**Background**

Schools, robotics labs and small workshops use light robot arms to pick fruit, vials, caps and printed parts. Hard jaws mark such work, and suction cups need a flat, tight surface. We want a four-finger pneumatic soft gripper for our catalogue. It is to run from the vacuum ejector that these customers already own.

**Goals**

- Hold work 10 to 35 mm across, up to 100 g, lifted with an acceleration of 2 g.
- Tolerate 8 mm of error in picking height, pressing on the work or table with no more than 8 N.
- Suit cells whose air line comes from above or from the side, and rows of grippers fed from one line.
- Let the user replace a worn gripping part with hand tools, leaving the mount in place.
- Last 500,000 grips.

**Constraints**

- 5,000 a year, each supplied with everything needed for all the air connections above.
- Making cost of at most 25 euros for that set.
- Supply: vacuum of 60 kPa below atmosphere, and a blow-off regulated to 20 kPa above it. Hose 6 mm outside, 4 mm inside. No wiring is available at the wrist.
- Mount: the arm's bracket is a plate up to 8 mm thick with a plain hole of 12.2 to 12.5 mm.
- Ready to work, at most 120 mm from fingertips to top fitting, 60 mm across with the fingers spread, and 100 g.
- Dry indoor use, 5 to 40 °C.

We are a general manufacturing firm with machining, sheet metal, presses, printing, plastics and rubber moulding, and assembly. Regular suppliers cover castings, springs, coatings, electronics, fasteners and pneumatic fittings.

---

## What one fingertip must do

A 100 g object accelerated upward at 2 g pulls with 0.1 × 9.81 × 3 = 2.9 N, say 3 N. With friction of 0.5 and four tips, each must press with 3 / (4 × 0.5) = 1.5 N. On a finger 26 mm long, that is 1.5 × 26 = 39 N mm at its root.

The smallest work is the hard case for travel, and the largest for access. The supply gives 60 kPa of suction but only 20 kPa of pressure, so closing must use the vacuum and pressure can only help to open.

## Where the air does its work

| Choice | Option | Outcome |
|---|---|---|
| Finger drive | A chamber in each finger | A 17 mm wide finger that opens to 38 mm within the 60 mm limit is 11 mm thick. With 2 mm walls, 13 × 7 mm × 0.06 MPa × 5.5 mm = 30 N mm: short of 39, even before the rubber's stiffness |
| | **One chamber above a flexible palm** | 44 mm across: 1,520 mm² × 0.06 MPa = 91 N |
| Height error | A rubber bellows in the neck | At 15 mm mean diameter the vacuum pulls it up with 177 mm² × 0.06 MPa = 10.6 N at every grip |
| | **A spring-loaded sliding stem** | The vacuum doesn't move it |
| Body | One moulding | A 44 mm core can't leave through a 10 mm mouth; a lost core costs too much |
| | **Two mouldings, bonded** | Both cores come out |
| Air connections | One stem with every port, the unused ones plugged | Extra joints to leak in every cell |
| | **Three stems on one body thread** | At most one port is left unused |

The palm draws up and tips the finger roots about the band. A quarter of its force, 23 N, acts about 9.8 mm inside the hinge: some 220 N mm before the rubber's own stiffness takes its share. I estimate that 2.5 N is left at each tip on 10 mm work, still to be tested.

## Fingers that close to 10 mm without colliding

The fingers are solid, in 70 Shore A silicone. Their pads stand 34 mm apart at rest. With a hinge 23 mm from the axis, a swing of 30.5° brings them to 9.6 mm.

A square pad corner, 15.9 mm out and 6.0 mm to the side, would then lie only 3.7 mm out, beyond the 45° plane shared with its neighbour. So the lowest part of each gap is mitred, to 18.5 mm at the tips, and above that the fingers' inner edges are rounded to 1.5 mm. Neighbours then just clear.

Work of 35 mm doesn't fit between the resting pads. The blow-off spreads the fingers by an estimated 6°, which leaves about 38 mm.

The palm is 2 mm thick and the band at the hinge about 2.6 mm. Each root meets the palm in a 2 mm radius, because that corner flexes at every grip.

## Closing the chamber

The cap carries a tongue 8 mm long down inside the cup's cone. It backs the cone against the vacuum and gives the adhesive π × 41 × 8 = 1,030 mm². Blow-off pushes the halves apart with 1,320 mm² × 0.02 MPa = 26 N, or 0.03 MPa of shear.

A brass insert in the cap takes the stem's M10 × 1 nose. The nose tightens on the insert's floor, metal on metal, at 1 N m. That fixes the squeeze of the rubber boss at 0.5 mm, however hard the user turns.

## A slide that presses gently

The straight stem's rod is 6.95 mm in a 7 mm bore. Two lands span 15.2 mm, with a grease pocket between them. Play lets the fingertips wander 0.05 / 15.2 × 87 = 0.3 mm to either side.

The spring has 0.6 mm wire, a 9 mm mean diameter and four active coils: 69,000 × 0.6⁴ / (8 × 9³ × 4) = 0.38 N/mm. From 20 mm free it is fitted at 14.7 mm, so it gives 2.0 N extended and 5.5 N after 9 mm. A step on the rod stops the slide there, with the spring at 5.7 mm against 3.6 mm solid.

The two-barb stems slide 12 mm on a five-coil spring, which also ends at 5.5 N.

## Three ways in for the hose

- **Straight:** one barb on top. Barb, washers and sleeve all pass the bracket hole.
- **Cross block:** two opposite barbs above the bracket. The block is 13.9 mm over its corners, so it unscrews to pass the sleeve through.
- **Side inlet:** two barbs below the bracket. Its rod is hexagonal in a hexagonal bore, so the hoses keep their direction within about 2°.

The second barb feeds the next gripper or wears the set's silicone cap, since an open barb would suck in air. One cap is enough, as a gripper uses one stem at a time. Its 4 mm bore stretches over the 5 mm barb, and the blow-off pushes at it with only 20 mm² × 0.02 MPa = 0.4 N. Air runs inside the rods, so the slides need no seals. Hoses need slack for the 9 or 12 mm stroke.

## Pieces for 5,000 sets a year

Twenty sets a day suits compression moulds and bar turning. Free-cutting brass and shared fittings serve the cost aim.

| Piece | Material | Process and what it asks |
|---|---|---|
| Finger cup | Silicone | Compression moulded; the 41 mm mouth stretches 7% over the chamber plug |
| Cap | Silicone | Compression moulded round the insert; parts at the seam, 2° inside draft |
| Thread insert | Brass C360 | Turned from hexagon bar, thread cut into a relief; left bare for primer |
| Rod, block rod | Brass C360 | Turned from hexagon bar, drilled through, nickel plated |
| Side inlet rod | Brass C360 | Turned, guide milled, ports cross-drilled, nickel plated |
| Cross block | Brass C360 | Turned from hexagon bar, cross-drilled, nickel plated |
| Guide sleeves (2) | Brass C360 | Turned, reamed, threaded, nickel plated |
| Hexagon sleeve | Brass C360 | Turned, threaded, broached from its countersunk lower end, nickel plated |
| Springs (3) | Stainless 301 | Coiled |

Bought: six M12 × 1 lock nuts, five M5 barbs, six fibre washers, one steel stop washer, one M5 nut and one silicone barb cap.

## Assembly and replacement

1. Mould the cap round the primed insert, and bond it into the cup with neutral-cure silicone. An acetic grade would attack the bare brass.
2. For the straight stem, put spring, greased sleeve and nuts on the rod.
3. Lay the stop washer in the sleeve's recess, which centres it, then fit the fibre washer and barb with thread sealant. The other stems are closed by the cross block on its fibre washer, or by the threadlocked M5 nut. Push the silicone cap onto one of the cross block's barbs.
4. Screw the stem into the body until the nose seats.
5. Check for leaks, and try 10 and 35 mm gauges.

A worn body unscrews from its stem. The nuts stay on the bracket.

## Check against the brief

| Target | Verdict |
|---|---|
| 10 to 35 mm | To be tested: 9.6 mm closed and about 38 mm blown open, by geometry |
| 100 g at 2 g | To be tested: estimated hold 4 × 0.5 × 2.5 = 5 N against 3 N |
| 8 mm height error, 8 N | Met: 9 mm or more; 5.5 N of spring and under 1 N of weight |
| Air from above, from the side, in rows, all parts supplied | Met: the three stems give every connection, and the set has a cap for an unused second barb |
| Body replaced, mount left | Met: the body unscrews by hand while a thin 12 mm spanner holds a round rod's hexagon; the side inlet's rod can't turn |
| 500,000 grips | To be tested, root radii and seam first |
| 25 euros | Not costed; served by compression moulds, free-cutting brass and shared fittings. The set's 13 made and 20 bought pieces and its assembly must be priced before release |
| Hose, no wiring | Met: barbs for 6 × 4 hose, nothing electric |
| Supply of -60 and +20 kPa | To be tested: tightness of the seam, boss and washers |
| Dry, 5 to 40 °C | Met: silicone, brass, stainless steel and fibre washers suit it |
| 5,000 sets a year | Met by compression moulds and bar turning: 20 sets a day leave each mould 24 minutes a shot in an eight-hour shift, and need 160 turned pieces |
| Bracket | Met: 8 mm plate and two 3.5 mm nuts take 15 mm of a 17 mm sleeve |
| 120 mm long, 60 mm across | Met: 107.5 mm, and about 53 mm spread |
| 100 g | Met: about 75 g with the straight stem, under 90 g with either other |

These weak spots stay open:

- The grip lasts only as long as the vacuum; a check valve belongs on the robot, and the buyer must tell us whether the customers' ejectors have one.
- Large work needs the blow-off at every approach; the buyer hasn't yet confirmed that this suits the customers' cells.
- More vacuum doesn't help on 10 mm work: I estimate 2.1 N a tip at 80 kPa.
- The round rod's step meets its sleeve on a ring only 0.2 mm wide.
- The side inlet's end nut may land on as little as 0.25 mm at each flat of the bore. A standard M5 nut may have a bearing face of only 6.9 mm, so the bore's top edge is broken to just 6.4 mm; a 7 mm countersink, like the lower one, would miss that face by 0.05 mm all round.
- On the side inlet, the port washers seal on as little as 0.7 mm. These stops and seals need endurance and leak tests. The landing pressure on both stops must be worked out first: if it is too high, the round bore needs a smaller chamfer and the end nut a washer under it. If the ports leak, the barbs need a wider face and the hexagon must be taller above the ports.

design.py (build123d, millimetres) builds the pieces and their assembly, and ends with product, the parts list, where each made piece names the folder of its shop programs. Its other words: bodies: what moves as one, the first standing still; joins: how the copies of a body hold; joints: a tree, each at 0 in the pose drawn; stops: copies that meet at the end of a range; springs: their two ends; order: each copy with the way it comes from, and how far; show: about six seconds of the product at work; stands: false if it is held, hung or bolted down; mounted: what a wall, door or bench holds; beside: lies by the product; part_of: the larger machine; limbs: a latch, tab or flap that bends as part of its piece; yearly: how many are made in a year; spec: the ratings, loads, sizes and flows of such a product; turn: leaves its place by turning; drives: what moves each axis; tools: tool points with their payload.

FILE: design.py
import math

from build123d import *


# Silicone body, heights from the finger tips
HEIGHT = 58
FINGERS = 4
FINGER_L = 26
FINGER_W = 17
FINGER_GAP = 15
TIP_D, GRIP_D = 48, 34  # over the backs, and between the hollow pads; a tip is 8 thick from its back to its pad's corners
PAD_H = 4.5
TIP_GAP, MITRE_H = 18.5, 6  # the pads' corners are mitred, so that they grip a 10 mm object before they meet
SCOOP_D, SCOOP_Z = 38, 15
WRIST_D, WRIST_Z = 37, 20
ROOT_D, ROOT_Z = 30, 24  # the haunch by which the palm tips a finger
ROOT_R, BLEND_R, CORNER_R, EDGE_R = 2, 4, 1.5, 0.5
BAND_D, BAND_Z = 50, 32
WAIST_D, SEAM_Z = 42, 41
ROOF_D, ROOF_Z, ROOF_R = 40, 56, 4
LEDGE, BEAD_H, RIM_H = 0.3, 0.5, 0.8  # the three ring lines: band, seam and roof
BOSS_D, MOUTH_D = 14, 10
PALM_SAG = 5
PALM_T = 2  # the membrane that the vacuum draws in
CHAMBER_D, KNEE_Z, CHAMBER_R = 44, 31, 1.5  # the groove that thins the band to the fingers' hinge
SOCKET_D, TONGUE_L = 41, 8  # stepped seam; the tongue backs the cone against the vacuum
TONGUE_PLAY, GLUE_GAP = 0.15, 0.3  # at the tongue's root and at its end
POOL_Z, POOL_H, POOL_DEPTH = 35, 3, 1.4  # a ring groove in the socket: it evens the cone's wall, and keys the adhesive
CAP_BORE, CAP_DRAFT, CAP_R = 34, 2, 1.2
ROOF_T, COLLAR_D, COLLAR_L = 5, 22, 4
THROAT_D = 10.4  # where the mould's pin shuts on the insert
LIP_T, LIP_SQUEEZE = 3, 0.5  # the boss seals on the stem's shoulder once the nose is seated in the insert
OPEN, SHUT = -6, 30.5  # finger angles: blown open to clear a 35 mm object, and closed past a 10 mm one

# Threads to ISO 261: diameter, pitch
NOSE_D, NOSE_P = 10, 1  # M10 x 1, the body's port
SLEEVE_D, SLEEVE_P = 12, 1  # M12 x 1, for a bracket hole of 12.2 to 12.5
PORT_D, PORT_P = 5, 0.8  # M5 pneumatic port

# Thread insert
INSERT_D = 13
FLOOR_T, FLOOR_BORE = 1.5, 5  # the seat that the stem's nose is tightened against
RELIEF_D, RELIEF_L = 10.3, 2  # the thread is cut with a single point, at full depth into this relief above the seat
FLANGE_AF, FLANGE_Z, FLANGE_T = 16, 5, 2  # keys it against turning and pulling out

# What the three stems share, heights from the shoulder
STEM_L = 50
NOSE_L = 10
NECK_D, NECK_L = 8.6, 2.5
HEX_AF, HEX_L = 12, 7
ROD_D, ROD_PLAY = 7, 0.05
ROD_BREAK = 0.15  # leaves the rod's end a broad seat for its washer
STOP_D = 8  # a step that centres the spring and ends the stroke
AIR_D = PORT_D - PORT_P
PORT_L = 8
SLEEVE_L = 17
POCKET_D, POCKET_L = 8, 8  # holds grease between the two lands that guide the rod
RECESS_D, RECESS_L, RECESS_BREAK = 9.3, 1.2, 0.2  # in the round sleeve's top, for the washer on the rod's end
NUT_AF, NUT_T = 16, 3.5
SPRING_D, WIRE_D = 9.6, 0.6
WASHER_D, WASHER_BORE, WASHER_T = 8, 5.2, 1  # fibre washers for M5
BARB_AF, BARB_HEX_L = 7, 2.5
BARB_D, BARB_ROOT_D, BARB_L = 5, 4.2, 8  # for a 6 x 4 hose
TEETH, TOOTH_PITCH, TOOTH_L, CREST_L = 2, 3.5, 2, 0.5
STUD_L, STUD_BORE = 6, 2.5  # the barb's M5 stud
UNDERCUT_L = 0.5  # its thread runs on into the washer, up to this undercut
BARB_CAP_D, BARB_CAP_L, BARB_CAP_T = 8, 9, 1.5  # closes a second barb that feeds no other gripper; sizes as stretched over it
BREAK, LEAD = 0.3, 0.6  # chamfers on edges and on thread ends

# Straight stem: rear inlet with one barb, fitted to the body
STROKE = 9
COILS, SPRING_FREE = 4, 20  # free length
NUT_HEIGHTS = (0.5, 8.5)  # on the sleeve
STOP_WASHER_D, STOP_WASHER_BORE, STOP_WASHER_T = 9, 5.3, 1  # ISO 7092 M5: steel ends the stroke, under the red washer

# The two stems with two barbs each, which can take its place
LONG_SPRING_L, LONG_STROKE = 19, 12
LONG_COILS, LONG_SPRING_FREE = 5, 25  # free length
SEAT_D = 10
BLOCK_L, BLOCK_HEX_L = 10, 3
BLOCK_STUD_L, BLOCK_BORE = 7, 2  # an M5 stud without a neck, tightened to 1 N m
RUN_OUT, RUN_OUT_DEPTH = 1.2, 1  # its thread's run-out, and the counterbore for it in the rod
BLOCK_NUT_HEIGHTS = (7, 13)
GUIDE_AF, GUIDE_PLAY = 6, 0.1  # the side inlet's rod is a hexagon, and can't turn
GUIDE_BREAK = 0.2  # on the bore's top edge: an end nut with a bearing face of only 6.9 still lands on the sleeve
SIDE_HEX_L, SIDE_PORT_Z = 8.5, 5  # the ports' washers stay clear of the body's boss
END_L = 5
END_NECK_D, END_NECK_L = 3.9, 1.3  # thread relief under the end nut
END_NUT_AF, END_NUT_T = 8, 4.7  # ISO 4032 M5
SIDE_NUT_HEIGHTS = (1, 10.5)
SPARE_X, SPARE_Y = 92, 28  # where their shoulders lie

# Places worked out from the sizes
FIRST_FINGER = 180 / FINGERS
PIVOT_R = (CHAMBER_D + TIP_D) / 4
CAP_H = HEIGHT - SEAM_Z
INSERT_L = FLOOR_T + NOSE_L - (LIP_T - LIP_SQUEEZE)
INSERT_Z = CAP_H - LIP_T - INSERT_L
COLLAR_Z = ROOF_Z - SEAM_Z - ROOF_T - COLLAR_L
SHOULDER_Z = HEIGHT - LIP_SQUEEZE
ROD_L = STEM_L - BARB_L - BARB_HEX_L - WASHER_T - STOP_WASHER_T
SLEEVE_Z = ROD_L + RECESS_L - SLEEVE_L
SPRING_L = SLEEVE_Z - HEX_L
BLOCK_Z = STEM_L - BLOCK_L
BLOCK_ROD_L = BLOCK_Z - WASHER_T
BLOCK_SLEEVE_Z = BLOCK_Z - SLEEVE_L
BLOCK_SEAT_Z = BLOCK_SLEEVE_Z - LONG_SPRING_L
SIDE_ROD_L = STEM_L - END_L
SIDE_SLEEVE_Z = SIDE_ROD_L - SLEEVE_L
SIDE_SEAT_Z = SIDE_SLEEVE_Z - LONG_SPRING_L
SIDE_STOP_Z = SIDE_SLEEVE_Z - LONG_STROKE

UP = (Align.CENTER, Align.CENTER, Align.MIN)


def polar(r, angle):
    return r * math.cos(math.radians(angle)), r * math.sin(math.radians(angle))


def corners(af):
    """Radius over the corners of a hexagon."""
    return af / 2 / math.cos(math.radians(30))


def at(sketch, *points):
    """The sketch's corners at these points."""
    return [v for v in sketch.vertices() if any(math.dist((v.X, v.Y), p) < 0.01 for p in points)]


# The silicone body

def back_r(z):
    """Radius of the band and of the fingers' backs."""
    return TIP_D / 2 + (BAND_D / 2 - LEDGE - TIP_D / 2) * z / BAND_Z


def cap_r(z):
    """Radius of the cap's wall, z above the seam."""
    return WAIST_D / 2 - (WAIST_D - ROOF_D) / 2 * z / (ROOF_Z - SEAM_Z)


def finger_plan():
    """The sector between a finger's two radial side faces."""
    half = math.degrees(math.asin(FINGER_W / TIP_D))
    return [polar(GRIP_D / 4, -half), polar(GRIP_D, -half), polar(GRIP_D, half), polar(GRIP_D / 4, half)]


def dish_point(r, depth=0):
    """The point at radius r on the palm's underside, or on the sphere that lies depth inside it."""
    dish_r = (back_r(FINGER_L) ** 2 + PALM_SAG**2) / (2 * PALM_SAG)
    return r, FINGER_L - PALM_SAG + dish_r - math.sqrt((dish_r - depth) ** 2 - r**2)


def chamber_section():
    """Half section of the vacuum chamber in the finger cup, with the socket for the cap's tongue."""
    floor, rim = dish_point(0, PALM_T), dish_point(CHAMBER_D / 2, PALM_T)
    socket_r = SOCKET_D / 2
    knee, throat = (CHAMBER_D / 2, KNEE_Z), (socket_r, SEAM_Z - TONGUE_L)
    pool = [(socket_r, POOL_Z), (socket_r + POOL_DEPTH, POOL_Z), (socket_r, POOL_Z + POOL_H)]
    with BuildSketch() as section:
        with BuildLine():
            TangentArc(floor, rim, tangent=(1, 0))
            Polyline(rim, knee, throat, *pool, (socket_r, SEAM_Z), (0, SEAM_Z), floor)
        make_face()
        fillet(at(section, rim, knee, throat), CHAMBER_R)
        fillet(at(section, pool[1]), EDGE_R)
    return Plane.XZ * section.sketch


def make_finger_cup():
    """Cone, band, palm and four solid fingers, in 70 Shore A. Origin on the axis, level with the tips."""
    blank_r = BAND_D / 2 + ROOT_R
    bead_z = BAND_Z - BEAD_H
    rim_r = WAIST_D / 2 + LEDGE
    pad_top, root = (GRIP_D / 2, PAD_H), (ROOT_D / 2, ROOT_Z)
    with BuildPart() as cup:
        # Fingers: a scooped skirt, cut down to four wedges
        with BuildSketch(Plane.XZ) as skirt:
            with BuildLine():
                Polyline(root, (ROOT_D / 2, BAND_Z), (blank_r, BAND_Z), (blank_r, 0), (GRIP_D / 2, 0), pad_top)
                scoop = ThreePointArc(pad_top, (SCOOP_D / 2, SCOOP_Z), (WRIST_D / 2, WRIST_Z))
                TangentArc(scoop @ 1, root, tangent=scoop % 1)
            make_face()
            fillet(at(skirt, pad_top), BLEND_R)
        revolve(axis=Axis.Z)
        with BuildSketch():
            with PolarLocations(0, FINGERS, FIRST_FINGER):
                Polygon(*finger_plan(), align=None)
        extrude(amount=BAND_Z, mode=Mode.INTERSECT)
        # The long edges that touch the work are rounded; those of the backs lie on the mould's parting
        sides = [face for face in cup.faces().filter_by(GeomType.PLANE) if abs(face.normal_at().Z) < 0.1]
        edges = ShapeList({edge for face in sides for edge in face.edges()}).filter_by_position(Axis.Z, 0.01, ROOT_Z)
        fillet([edge for edge in edges if math.hypot(edge.center().X, edge.center().Y) < TIP_D / 2], CORNER_R)
        # Mitres: the gaps between the fingers widen toward the tips
        for plane in (Plane.XZ, Plane.YZ):
            with BuildSketch(plane):
                Trapezoid(TIP_GAP, SCOOP_Z, math.degrees(math.atan2(2 * MITRE_H, TIP_GAP - FINGER_GAP)), align=UP[1:])
            extrude(amount=BAND_D, both=True, mode=Mode.SUBTRACT)
        fillet(cup.edges().group_by(Axis.Z)[0].filter_by(GeomType.CIRCLE).group_by(SortBy.RADIUS)[0], EDGE_R)
        # Palm, blended into each root
        with BuildSketch(Plane.XZ):
            with BuildLine():
                dish = TangentArc(dish_point(0), dish_point(blank_r + ROOT_R), tangent=(1, 0))
                Polyline(dish @ 1, (blank_r + ROOT_R, SEAM_Z), (0, SEAM_Z), dish @ 0)
            make_face()
        revolve(axis=Axis.Z)
        fillet([edge for edge in cup.edges(Select.NEW) if math.hypot(edge.center().X, edge.center().Y) < TIP_D / 2], ROOT_R)
        # Backs, band and cone
        with BuildSketch(Plane.XZ):
            Polygon((0, 0), (TIP_D / 2, 0), (back_r(bead_z), bead_z), (BAND_D / 2, bead_z), (BAND_D / 2, BAND_Z),
                    (back_r(BAND_Z), BAND_Z), (rim_r, SEAM_Z - RIM_H), (rim_r, SEAM_Z), (0, SEAM_Z), align=None)
        revolve(axis=Axis.Z, mode=Mode.INTERSECT)
        revolve(chamber_section(), axis=Axis.Z, mode=Mode.SUBTRACT)
    return cup.part


def make_cap():
    """Upper wall, roof and boss, moulded over the thread insert. Origin in the seam."""
    roof_z = ROOF_Z - SEAM_Z
    line_z = roof_z - ROOF_R
    ceiling_z = roof_z - ROOF_T
    tongue = [(SOCKET_D / 2 - GLUE_GAP, -TONGUE_L), (SOCKET_D / 2 - TONGUE_PLAY, 0)]
    collar = [(COLLAR_D / 2, COLLAR_Z), (COLLAR_D / 2, ceiling_z)]
    ceiling = (CAP_BORE / 2 - (ceiling_z + TONGUE_L) * math.tan(math.radians(CAP_DRAFT)), ceiling_z)
    crown = (cap_r(roof_z) - LEDGE, roof_z)
    with BuildPart() as cap:
        with BuildSketch(Plane.XZ) as wall:
            Polygon((0, COLLAR_Z), *collar, ceiling, (CAP_BORE / 2, -TONGUE_L), *tongue,
                    (cap_r(0), 0), (cap_r(line_z), line_z), (cap_r(line_z) - LEDGE, line_z), crown,
                    (BOSS_D / 2, roof_z), (BOSS_D / 2, CAP_H), (0, CAP_H), align=None)
            fillet(at(wall, crown), ROOF_R)
            fillet(at(wall, ceiling, *collar), CAP_R)
            fillet(at(wall, (BOSS_D / 2, CAP_H)), EDGE_R)
            chamfer(at(wall, tongue[0]), LEAD)
        revolve(axis=Axis.Z)
        # Room for the insert, and the mouth above it
        with Locations((0, 0, INSERT_Z)):
            add(insert_blank(), mode=Mode.SUBTRACT)
        with Locations((0, 0, CAP_H - LIP_T)):
            Cone(THROAT_D / 2, MOUTH_D / 2, LIP_T, align=UP, mode=Mode.SUBTRACT)
    return cap.part


# Outlines of the turned pieces: (radius, height), from the bottom up

def hexagon_edge(af, z0, z1):
    """A hexagon whose corners are taken off at 30 degrees on both ends."""
    face_r = af / 2 - BREAK
    rise = (corners(af) - face_r) * math.tan(math.radians(30))
    return [(face_r, z0), (corners(af), z0 + rise), (corners(af), z1 - rise), (face_r, z1)]


def thread_outline(d, length, neck_d, neck_l):
    """A thread that hangs from a shoulder at height 0, with its relief."""
    return [(d / 2 - LEAD, -length), (d / 2, LEAD - length), (d / 2, -neck_l), (neck_d / 2, -neck_l), (neck_d / 2, 0)]


def stud_outline(d, length):
    """The same without a relief: the thread runs out on its shank."""
    return [(d / 2 - LEAD, -length), (d / 2, LEAD - length), (d / 2, 0)]


def nose_outline(neck=True):
    return thread_outline(NOSE_D, NOSE_L, NECK_D, NECK_L) if neck else stud_outline(NOSE_D, NOSE_L)


def shank_outline(hex_l, seat_z, stop_z, neck=True):
    """Nose, hexagon, blend up to the spring's seat, and stroke stop of a rod."""
    seat = [(SEAT_D / 2, seat_z)] if seat_z > hex_l else []
    return [*nose_outline(neck), *hexagon_edge(HEX_AF, 0, hex_l), *seat, (STOP_D / 2, seat_z), (STOP_D / 2, stop_z)]


def slide_outline(r, stop_z, top, edge=ROD_BREAK):
    """The length of a rod that runs in the sleeve."""
    return [(r, stop_z), (r, top - edge), (r - edge, top)]


def rod_outline():
    stop_z = SLEEVE_Z - STROKE
    return [*shank_outline(HEX_L, HEX_L, stop_z), *slide_outline((ROD_D - ROD_PLAY) / 2, stop_z, ROD_L)]


def block_rod_outline():
    stop_z = BLOCK_SLEEVE_Z - LONG_STROKE
    return [*shank_outline(BLOCK_HEX_L, BLOCK_SEAT_Z, stop_z, neck=False), *slide_outline((ROD_D - ROD_PLAY) / 2, stop_z, BLOCK_ROD_L)]


def side_rod_outline():
    end = [(r, SIDE_ROD_L - z) for r, z in reversed(thread_outline(PORT_D, END_L, END_NECK_D, END_NECK_L))]
    guide = slide_outline(GUIDE_AF / 2 + BREAK, SIDE_STOP_Z, SIDE_ROD_L, BREAK)
    return [*shank_outline(SIDE_HEX_L, SIDE_SEAT_Z, SIDE_STOP_Z), *guide, *end]


def sleeve_outline():
    r = SLEEVE_D / 2
    return [(r - LEAD, 0), (r, LEAD), (r, SLEEVE_L - LEAD), (r - LEAD, SLEEVE_L)]


def insert_outline():
    r, flange_r, top = INSERT_D / 2, corners(FLANGE_AF), FLANGE_Z + FLANGE_T
    return [(r - BREAK, 0), (r, BREAK), (r, FLANGE_Z), (flange_r, FLANGE_Z), (flange_r, top), (r, top),
            (r, INSERT_L - BREAK), (r - BREAK, INSERT_L)]


def barb_outline():
    root, crest = BARB_ROOT_D / 2, BARB_D / 2
    tooth = [(root, -TOOTH_L - CREST_L - (crest - root)), (crest, -TOOTH_L - CREST_L), (crest, -TOOTH_L), (root, 0)]
    tips = [BARB_HEX_L + BARB_L - k * TOOTH_PITCH for k in reversed(range(TEETH))]
    stud = thread_outline(PORT_D, STUD_L, PORT_D - PORT_P, UNDERCUT_L)
    return [*stud, *hexagon_edge(BARB_AF, 0, BARB_HEX_L), (root, BARB_HEX_L), *[(r, tip + z) for tip in tips for r, z in tooth]]


def block_outline():
    return [*stud_outline(PORT_D, BLOCK_STUD_L), *hexagon_edge(HEX_AF, 0, BLOCK_L)]


# The metal pieces

def turned(outline, af=None):
    """The solid with this outline; with af, as turned from hexagon bar."""
    bottom, top = outline[0][1], outline[-1][1]
    with BuildPart() as blank:
        with BuildSketch(Plane.XZ):
            Polygon((0, bottom), *outline, (0, top), align=None)
        revolve(axis=Axis.Z)
        if af:
            with BuildSketch(Plane.XY.offset(bottom)):
                RegularPolygon(af / 2, 6, major_radius=False)
            extrude(amount=top - bottom, mode=Mode.INTERSECT)
    return blank.part


def insert_blank():
    return turned(insert_outline(), FLANGE_AF)


def make_insert():
    """Carries the M10 x 1 port under the silicone mouth. The stem's nose tightens on its floor, metal on metal"""
    with BuildPart() as insert:
        add(insert_blank())
        with Locations((0, 0, INSERT_L)):
            CounterBoreHole(FLOOR_BORE / 2, NOSE_D / 2, INSERT_L - FLOOR_T)
        with Locations((0, 0, FLOOR_T)):
            Cylinder(RELIEF_D / 2, RELIEF_L, align=UP, mode=Mode.SUBTRACT)
    return insert.part


def hollow_rod(outline):
    """A round rod with the air way through it and an M5 port in its top. Origin in the shoulder."""
    with BuildPart() as rod:
        add(turned(outline, HEX_AF))
        with Locations((0, 0, outline[-1][1])):
            CounterBoreHole(AIR_D / 2, PORT_D / 2, PORT_L)
    return rod.part


def make_rod():
    return hollow_rod(rod_outline())


def make_block_rod():
    with BuildPart() as rod:
        add(hollow_rod(block_rod_outline()))
        with Locations((0, 0, BLOCK_ROD_L)):
            Hole(WASHER_BORE / 2, RUN_OUT_DEPTH)
    return rod.part


def port_flats(z):
    """The two flats of a hexagon that take barbs, with z pointing out of them."""
    return [Location((0, side * HEX_AF / 2, z), (-90 * side, 0, 0)) for side in (-1, 1)]


def make_side_rod():
    """Closed at its top, with two M5 ports across its hexagon. Origin in the shoulder."""
    with BuildPart() as rod:
        add(turned(side_rod_outline(), HEX_AF))
        with BuildSketch(Plane.XY.offset(SIDE_STOP_Z)):
            Circle(STOP_D / 2)
            RegularPolygon((GUIDE_AF - GUIDE_PLAY) / 2, 6, major_radius=False, mode=Mode.SUBTRACT)
        extrude(amount=SIDE_ROD_L - SIDE_STOP_Z, mode=Mode.SUBTRACT)
        with Locations(Plane.YX.offset(NOSE_L)):
            Hole(AIR_D / 2, NOSE_L + SIDE_PORT_Z)
        with Locations(*port_flats(SIDE_PORT_Z)):
            CounterSinkHole(PORT_D / 2, WASHER_BORE / 2, HEX_AF / 2, 90)
    return rod.part


def make_block():
    """Takes two barbs. It screws onto a washer on the rod's top, and comes off to pass the sleeve through a bracket. Origin in its seat."""
    with BuildPart() as block:
        add(turned(block_outline(), HEX_AF))
        with Locations(Plane.YX.offset(BLOCK_STUD_L)):
            Hole(BLOCK_BORE / 2, BLOCK_STUD_L + BLOCK_L / 2)
        with Locations(*port_flats(BLOCK_L / 2)):
            CounterSinkHole(PORT_D / 2, WASHER_BORE / 2, HEX_AF / 2, 90)
    return block.part


def make_sleeve():
    with BuildPart() as sleeve:
        add(turned(sleeve_outline()))
        with Locations((0, 0, SLEEVE_L)):
            CounterBoreHole(ROD_D / 2, RECESS_D / 2, RECESS_L)
        bore, recess, *_ = sleeve.edges().filter_by(GeomType.CIRCLE).group_by(SortBy.RADIUS)
        chamfer(bore, BREAK)
        chamfer(recess.sort_by(Axis.Z)[-1], RECESS_BREAK)
        with Locations((0, 0, SLEEVE_L / 2)):
            Cylinder(POCKET_D / 2, POCKET_L, mode=Mode.SUBTRACT)
    return sleeve.part


def make_hex_sleeve():
    with BuildPart() as sleeve:
        add(turned(sleeve_outline()))
        for end, r in ((Plane.XY.offset(SLEEVE_L), GUIDE_AF / 2 + GUIDE_BREAK), (Plane.YX, ROD_D / 2)):
            with Locations(end):
                CounterSinkHole(GUIDE_AF / 2, r, counter_sink_angle=90)
        with Locations((0, 0, SLEEVE_L / 2)):
            Cylinder(POCKET_D / 2, POCKET_L, mode=Mode.SUBTRACT)
        with BuildSketch():
            RegularPolygon(GUIDE_AF / 2, 6, major_radius=False)
        extrude(amount=SLEEVE_L, mode=Mode.SUBTRACT)
    return sleeve.part


def hexagon_nut(af, thickness, thread_d):
    with BuildPart() as nut:
        add(turned(hexagon_edge(af, 0, thickness), af))
        Hole(thread_d / 2)
    return nut.part


def make_nut():
    return hexagon_nut(NUT_AF, NUT_T, SLEEVE_D)


def make_end_nut():
    return hexagon_nut(END_NUT_AF, END_NUT_T, PORT_D)


def make_barb():
    """Origin in the face that bears on the washer."""
    with BuildPart() as barb:
        add(turned(barb_outline(), BARB_AF))
        Hole(STUD_BORE / 2)
    return barb.part


def ring(d, bore, length):
    with BuildPart() as tube:
        Cylinder(d / 2, length, align=UP)
        Hole(bore / 2)
    return tube.part


def make_spring():
    return ring(SPRING_D, SPRING_D - 2 * WIRE_D, SPRING_L)


def make_long_spring():
    return ring(SPRING_D, SPRING_D - 2 * WIRE_D, LONG_SPRING_L)


def make_washer():
    return ring(WASHER_D, WASHER_BORE, WASHER_T)


def make_stop_washer():
    return ring(STOP_WASHER_D, STOP_WASHER_BORE, STOP_WASHER_T)


def make_barb_cap():
    """Origin in its open end."""
    with BuildPart() as barb_cap:
        Cylinder(BARB_CAP_D / 2, BARB_CAP_L, align=UP)
        Cylinder(BARB_D / 2, BARB_CAP_L - BARB_CAP_T, align=UP, mode=Mode.SUBTRACT)
    return barb_cap.part


# Where the pieces stand

def up(z, turn=0):
    return Location((0, 0, z), (0, 0, turn))


def lying(y, nut_z):
    """A stem on the bench, resting on a flat of its lower nut and on a corner of its hexagon."""
    corner_r, corner_z = hexagon_edge(HEX_AF, 0, HEX_L)[1]
    tilt = math.atan2(NUT_AF / 2 - corner_r, nut_z - corner_z)
    return Location((SPARE_X, y, corner_r * math.cos(tilt) - corner_z * math.sin(tilt)), (0, math.degrees(tilt) - 90, 0))


STEM = up(SHOULDER_Z)
BLOCK_STEM = lying(SPARE_Y, BLOCK_SLEEVE_Z + BLOCK_NUT_HEIGHTS[0])
SIDE_STEM = lying(-SPARE_Y, SIDE_SLEEVE_Z + SIDE_NUT_HEIGHTS[0])
SLEEVES = [STEM * up(SLEEVE_Z), BLOCK_STEM * up(BLOCK_SLEEVE_Z), SIDE_STEM * up(SIDE_SLEEVE_Z)]
NUTS = [place * up(z, 30) for place, heights in zip(SLEEVES, (NUT_HEIGHTS, BLOCK_NUT_HEIGHTS, SIDE_NUT_HEIGHTS)) for z in heights]
PORTS = [STEM * up(ROD_L + STOP_WASHER_T), *[BLOCK_STEM * p for p in port_flats(BLOCK_Z + BLOCK_L / 2)], *[SIDE_STEM * p for p in port_flats(SIDE_PORT_Z)]]

if __name__ == "__main__":
    sleeve, nut, barb, washer, long_spring = make_sleeve(), make_nut(), make_barb(), make_washer(), make_long_spring()
    assembly = Compound(children=[
        up(0, -FIRST_FINGER) * make_finger_cup(),  # Finger cup-1
        up(SEAM_Z) * make_cap(),  # Cap-1
        up(SEAM_Z + INSERT_Z) * make_insert(),  # Thread insert-1
        STEM * make_rod(),  # Rod-1
        STEM * up(HEX_L) * make_spring(),  # Spring-1
        SLEEVES[0] * sleeve,  # Guide sleeve-1
        BLOCK_STEM * make_block_rod(),  # Block rod-1
        BLOCK_STEM * up(BLOCK_SEAT_Z) * long_spring,  # Long spring-1
        SLEEVES[1] * sleeve,  # Guide sleeve-2
        BLOCK_STEM * up(BLOCK_Z) * make_block(),  # Cross block-1
        SIDE_STEM * make_side_rod(),  # Side inlet rod-1
        SIDE_STEM * up(SIDE_SEAT_Z) * long_spring,  # Long spring-2
        SLEEVES[2] * make_hex_sleeve(),  # Hexagon sleeve-1
        SIDE_STEM * up(SIDE_ROD_L) * make_end_nut(),  # End nut-1
        *[place * nut for place in NUTS],  # Lock nut
        STEM * up(ROD_L) * make_stop_washer(),  # Stop washer-1
        *[port * washer for port in PORTS],  # Sealing washer
        BLOCK_STEM * up(BLOCK_ROD_L) * washer,  # Sealing washer-6
        *[port * up(WASHER_T) * barb for port in PORTS],  # Hose barb
        PORTS[2] * up(WASHER_T + BARB_HEX_L + BARB_L + BARB_CAP_T - BARB_CAP_L) * make_barb_cap(),  # Barb cap-1
    ])


def thread(male, d, pitch, z0, z1):
    return {"male": male, "d": d, "pitch": pitch, "from": [0, 0, z0], "to": [0, 0, z1]}


def cross_thread(z):
    return {"male": False, "d": PORT_D, "pitch": PORT_P, "from": [0, -HEX_AF / 2, z], "to": [0, HEX_AF / 2, z]}


def brass(folder, *threads, finish="nickel"):
    return {"folder": folder, "material": "brass C360", "finish": finish, "threads": list(threads)}


def point(place, z=0):
    return list((place * up(z)).position)


def way(place):
    return list(place.z_axis.direction)


def put(copy, place, travel):
    """The copy comes along the axis of the place: from its top, or with a negative travel from its bottom."""
    return {"put": [copy], "from": [math.copysign(1, travel) * v for v in way(place)], "travel": abs(travel)}


def barbs(*numbers):
    return [step for n in numbers for step in (put(f"Sealing washer-{n}", PORTS[n - 1], 5), put(f"Hose barb-{n}", PORTS[n - 1], 14))]


def spare_steps(place, fixed, rod, *ends):
    """Nuts onto the sleeve, the rod through spring and sleeve, and the pieces that keep it there."""
    spring, sleeve, lower_nut, upper_nut = fixed
    return [{"put": [sleeve]}, put(lower_nut, place, -14), put(upper_nut, place, 9), put(spring, place, -14), put(rod, place, -60),
            *[put(end, place, 12) for end in ends]]


def finger(name, angle):
    """A finger and its quarter of the palm turn about the foot of the band, so the palm rises as the tips close."""
    reach = polar(BAND_D / 2, FIRST_FINGER - math.degrees(math.asin(FINGER_W / TIP_D)))[0]
    x, y = (math.copysign(reach, v) for v in polar(1, FIRST_FINGER + angle))
    return {"name": name, "of": "Finger cup-1", "box": [[min(x, 0), min(y, 0), -1], [max(x, 0), max(y, 0), FINGER_L - 0.1]],
            "at": [*polar(PIVOT_R, angle), FINGER_L], "axis": [*polar(1, angle + 90), 0], "range": [OPEN, SHUT]}


def vacuum(barb, out):
    """From the mouth of a barb; the 0.6 bar lies below the atmosphere"""
    return {"of": "vacuum", "bar": 0.6, "in": point(barb, WASHER_T + BARB_HEX_L + BARB_L - 1), "out": out, "bore": 2}


def grip(angle):
    return {name: angle for name in FINGER_NAMES}


ORANGE = "#d9461f rubber"
PLATED = {"finish": "nickel", "material": "brass C360"}
FINGER_NAMES = [f"finger {k + 1}" for k in range(FINGERS)]
NOSE = thread(True, NOSE_D, NOSE_P, -NOSE_L, -NECK_L)
SLEEVE_THREAD = thread(True, SLEEVE_D, SLEEVE_P, 0, SLEEVE_L)
BLOCK_MOVING = ["Block rod-1", "Cross block-1", "Sealing washer-2", "Sealing washer-3", "Sealing washer-6", "Hose barb-2", "Hose barb-3", "Barb cap-1"]
BLOCK_FIXED = ["Long spring-1", "Guide sleeve-2", "Lock nut-3", "Lock nut-4"]
SIDE_MOVING = ["Side inlet rod-1", "End nut-1", "Sealing washer-4", "Sealing washer-5", "Hose barb-4", "Hose barb-5"]
SIDE_FIXED = ["Long spring-2", "Hexagon sleeve-1", "Lock nut-5", "Lock nut-6"]
STEM_FIXED = ["Spring-1", "Guide sleeve-1", "Lock nut-1", "Lock nut-2"]

product = {
    "name": "Four-finger pneumatic soft gripper",
    "yearly": 5000,  # a gripper is used with one stem of the three; they are listed as one set
    "pieces": {
        "Finger cup": {"folder": "finger_cup", "material": "silicone", "finish": ORANGE},
        "Cap": {"folder": "cap", "material": "silicone", "finish": ORANGE},
        "Thread insert": brass("insert", thread(False, NOSE_D, NOSE_P, FLOOR_T + RELIEF_L, INSERT_L), finish="brass"),
        "Rod": brass("rod", NOSE, thread(False, PORT_D, PORT_P, ROD_L - PORT_L, ROD_L)),
        "Block rod": brass("block_rod", NOSE, thread(False, PORT_D, PORT_P, BLOCK_ROD_L - PORT_L, BLOCK_ROD_L - RUN_OUT_DEPTH)),
        "Side inlet rod": brass("side_rod", NOSE, cross_thread(SIDE_PORT_Z), thread(True, PORT_D, PORT_P, SIDE_ROD_L + END_NECK_L, STEM_L)),
        "Cross block": brass("block", thread(True, PORT_D, PORT_P, -BLOCK_STUD_L, -RUN_OUT), cross_thread(BLOCK_L / 2)),
        "Guide sleeve": brass("sleeve", SLEEVE_THREAD),
        "Hexagon sleeve": brass("hex_sleeve", SLEEVE_THREAD),
        "Spring": {"folder": "spring", "material": "stainless spring steel 301", "finish": "stainless steel"},
        "Long spring": {"folder": "long_spring", "material": "stainless spring steel 301", "finish": "stainless steel"},
        "Lock nut": {"bought": "M12 x 1 bulkhead lock nut, 16 AF x 3.5, nickel-plated brass", **PLATED, "grams": 3.2,
                     "threads": [thread(False, SLEEVE_D, SLEEVE_P, 0, NUT_T)]},
        "Hose barb": {"bought": "M5 straight barb fitting for 6 x 4 hose, nickel-plated brass", **PLATED, "grams": 2,
                      "threads": [thread(True, PORT_D, PORT_P, -STUD_L, -UNDERCUT_L)]},
        "Stop washer": {"bought": "ISO 7092 M5 small washer 5.3 x 9 x 1, A2", "finish": "stainless steel", "material": "stainless steel 304", "grams": 0.3},
        "Sealing washer": {"bought": "M5 red fibre sealing washer 5.2 x 8 x 1", "finish": "#b0242c plastic", "grams": 0.05,
                           "material": "phenolic laminate"},
        "End nut": {"bought": "ISO4032 M5", "finish": "nickel"},
        "Barb cap": {"bought": "silicone end cap, 4 mm bore, for a 5 mm hose barb", "finish": "#2b2b2b rubber", "material": "silicone", "grams": 0.35},
    },
    "bodies": {
        "mount": [*STEM_FIXED, *BLOCK_FIXED, *SIDE_FIXED],
        "hand": ["Rod-1", "Stop washer-1", "Sealing washer-1", "Hose barb-1", "Thread insert-1", "Cap-1", "Finger cup-1"],
        "block rod": BLOCK_MOVING,
        "side rod": SIDE_MOVING,
    },
    "joins": [
        ["Cap-1", "Thread insert-1", "overmould"],
        ["Cap-1", "Finger cup-1", "glue"],  # neutral-cure (alkoxy) RTV silicone adhesive, on the tongue and the rim
        ["Hose barb-1", "Rod-1", "glue"],  # anaerobic thread sealant seals and locks it; it passes nuts and bracket, and is never undone
        ["End nut-1", "Side inlet rod-1", "glue"],  # threadlocker: the spring throws the nut against the sleeve at every stroke
        ["Barb cap-1", "Hose barb-3", "press"],  # held by its stretch; pulled off by hand where the line goes on to another gripper
    ],
    # The round rods turn freely, as far as their hose lets them; the side inlet's hexagon rod can't turn
    "joints": [
        {"name": "stem", "type": "turn-slide", "on": "mount", "moves": "hand", "at": point(SLEEVES[0]), "axis": way(STEM), "range": {"slide": [0, STROKE], "turn": [-180, 180]}},
        {"name": "block stem", "type": "turn-slide", "on": "mount", "moves": "block rod", "at": point(SLEEVES[1]), "axis": way(BLOCK_STEM), "range": {"slide": [0, LONG_STROKE], "turn": [-180, 180]}},
        {"name": "side stem", "type": "slide", "on": "mount", "moves": "side rod", "at": point(SLEEVES[2]), "axis": way(SIDE_STEM), "range": [0, LONG_STROKE]},
    ],
    "stops": [
        {"joint": "stem.slide", "at": 0, "between": ["Stop washer-1", "Guide sleeve-1"]},
        {"joint": "stem.slide", "at": STROKE, "between": ["Rod-1", "Guide sleeve-1"]},
        {"joint": "block stem.slide", "at": 0, "between": ["Cross block-1", "Guide sleeve-2"]},
        {"joint": "block stem.slide", "at": LONG_STROKE, "between": ["Block rod-1", "Guide sleeve-2"]},
        {"joint": "side stem", "at": 0, "between": ["End nut-1", "Hexagon sleeve-1"]},
        {"joint": "side stem", "at": LONG_STROKE, "between": ["Side inlet rod-1", "Hexagon sleeve-1"]},
    ],
    "springs": [
        {"copy": "Spring-1", "from": ["hand", point(STEM, HEX_L)], "to": ["mount", point(SLEEVES[0])]},
        {"copy": "Long spring-1", "from": ["block rod", point(BLOCK_STEM, BLOCK_SEAT_Z)], "to": ["mount", point(SLEEVES[1])]},
        {"copy": "Long spring-2", "from": ["side rod", point(SIDE_STEM, SIDE_SEAT_Z)], "to": ["mount", point(SLEEVES[2])]},
    ],
    "limbs": [finger(name, k * 360 / FINGERS) for k, name in enumerate(FINGER_NAMES)],
    # Supply: one 6 x 4 hose on the barb, from the robot's ejector, whose valves give vacuum, vent, and a blow-off regulated
    # to +20 kPa; nothing in the gripper is electric. At -60 kPa (rated) a tip presses with 2.5 N on a 10 mm object, 3.2 N on
    # 20 mm and 5.9 N on 35 mm; at -80 kPa (peak) with 2.1, 4.4 and 8.7 N. The chamber stands a full vacuum.
    # Vented, the pads spring back to 34 mm. Over 30 mm the robot comes down with the blow-off on, which opens them to 38.
    "drives": [{"joint": name, "by": ["Finger cup-1", name], "rated": 0.08, "peak": 0.12, "speed": 150} for name in FINGER_NAMES],
    "tools": [{"on": "Finger cup-1", "at": [0, 0, PAD_H], "payload_kg": 0.1}],
    "order": [
        {"put": ["Thread insert-1"]}, put("Cap-1", STEM, 22),
        put("Finger cup-1", STEM, -16),
        {"group": "stem", "steps": [
            {"put": ["Rod-1"]}, put("Spring-1", STEM, 34), put("Guide sleeve-1", STEM, 38), put("Lock nut-1", STEM, 58), put("Lock nut-2", STEM, 58),
            # The stop washer lies in the sleeve's recess, which centres it, while the barb is tightened
            put("Stop washer-1", STEM, 58), put("Sealing washer-1", STEM, 58), put("Hose barb-1", STEM, 66)]},
        put("@stem", STEM, 38),
        {"group": "block stem", "steps": [*spare_steps(BLOCK_STEM, BLOCK_FIXED, "Block rod-1", "Sealing washer-6", "Cross block-1"), *barbs(2, 3),
                                           put("Barb cap-1", PORTS[2], 14)]},
        put("@block stem", BLOCK_STEM, -35),
        {"group": "side stem", "steps": [*spare_steps(SIDE_STEM, SIDE_FIXED, "Side inlet rod-1", "End nut-1"), *barbs(4, 5)]},
        put("@side stem", SIDE_STEM, -35),
    ],
    "show": [
        {"move": {"stem.slide": STROKE, **grip(OPEN)}, "seconds": 1},
        {"move": grip(SHUT), "seconds": 1},
        {"move": {"stem.slide": 0}, "seconds": 1},
        {"move": grip(0), "seconds": 0.7},
        {"move": {"stem.slide": STROKE / 2}, "seconds": 0.6},
        {"move": grip(SHUT / 2), "seconds": 0.6},
        {"move": {"stem.slide": 0}, "seconds": 0.6},
        {"move": grip(0), "seconds": 0.5},
    ],
    "stands": False,
    "mounted": ["Lock nut-1", "Lock nut-2"],
    "beside": [*BLOCK_MOVING, *BLOCK_FIXED, *SIDE_MOVING, *SIDE_FIXED],
    "part_of": "pick-and-place robot",
    "spec": {
        "grams": 75,  # an estimate for the gripper with one stem, as it is used; the two stems beside it add 90 g
        "mates": [["Guide sleeve-1", "M12x1"]],
        "loads": [{"on": "Finger cup-1", "newtons": 3, "way": [0, 0, -1]}],  # the payload, lifted at 2 g
        # A second barb passes the line on to the next gripper, or is capped
        "flows": [vacuum(PORTS[0], [0, 0, BAND_Z]), vacuum(PORTS[1], point(BLOCK_STEM, 1 - NOSE_L)), vacuum(PORTS[3], point(SIDE_STEM, 1 - NOSE_L)),
                  {**vacuum(PORTS[0], [0, 0, BAND_Z]), "of": "air", "bar": 0.2}],  # the blow-off, by the same way
    },
}
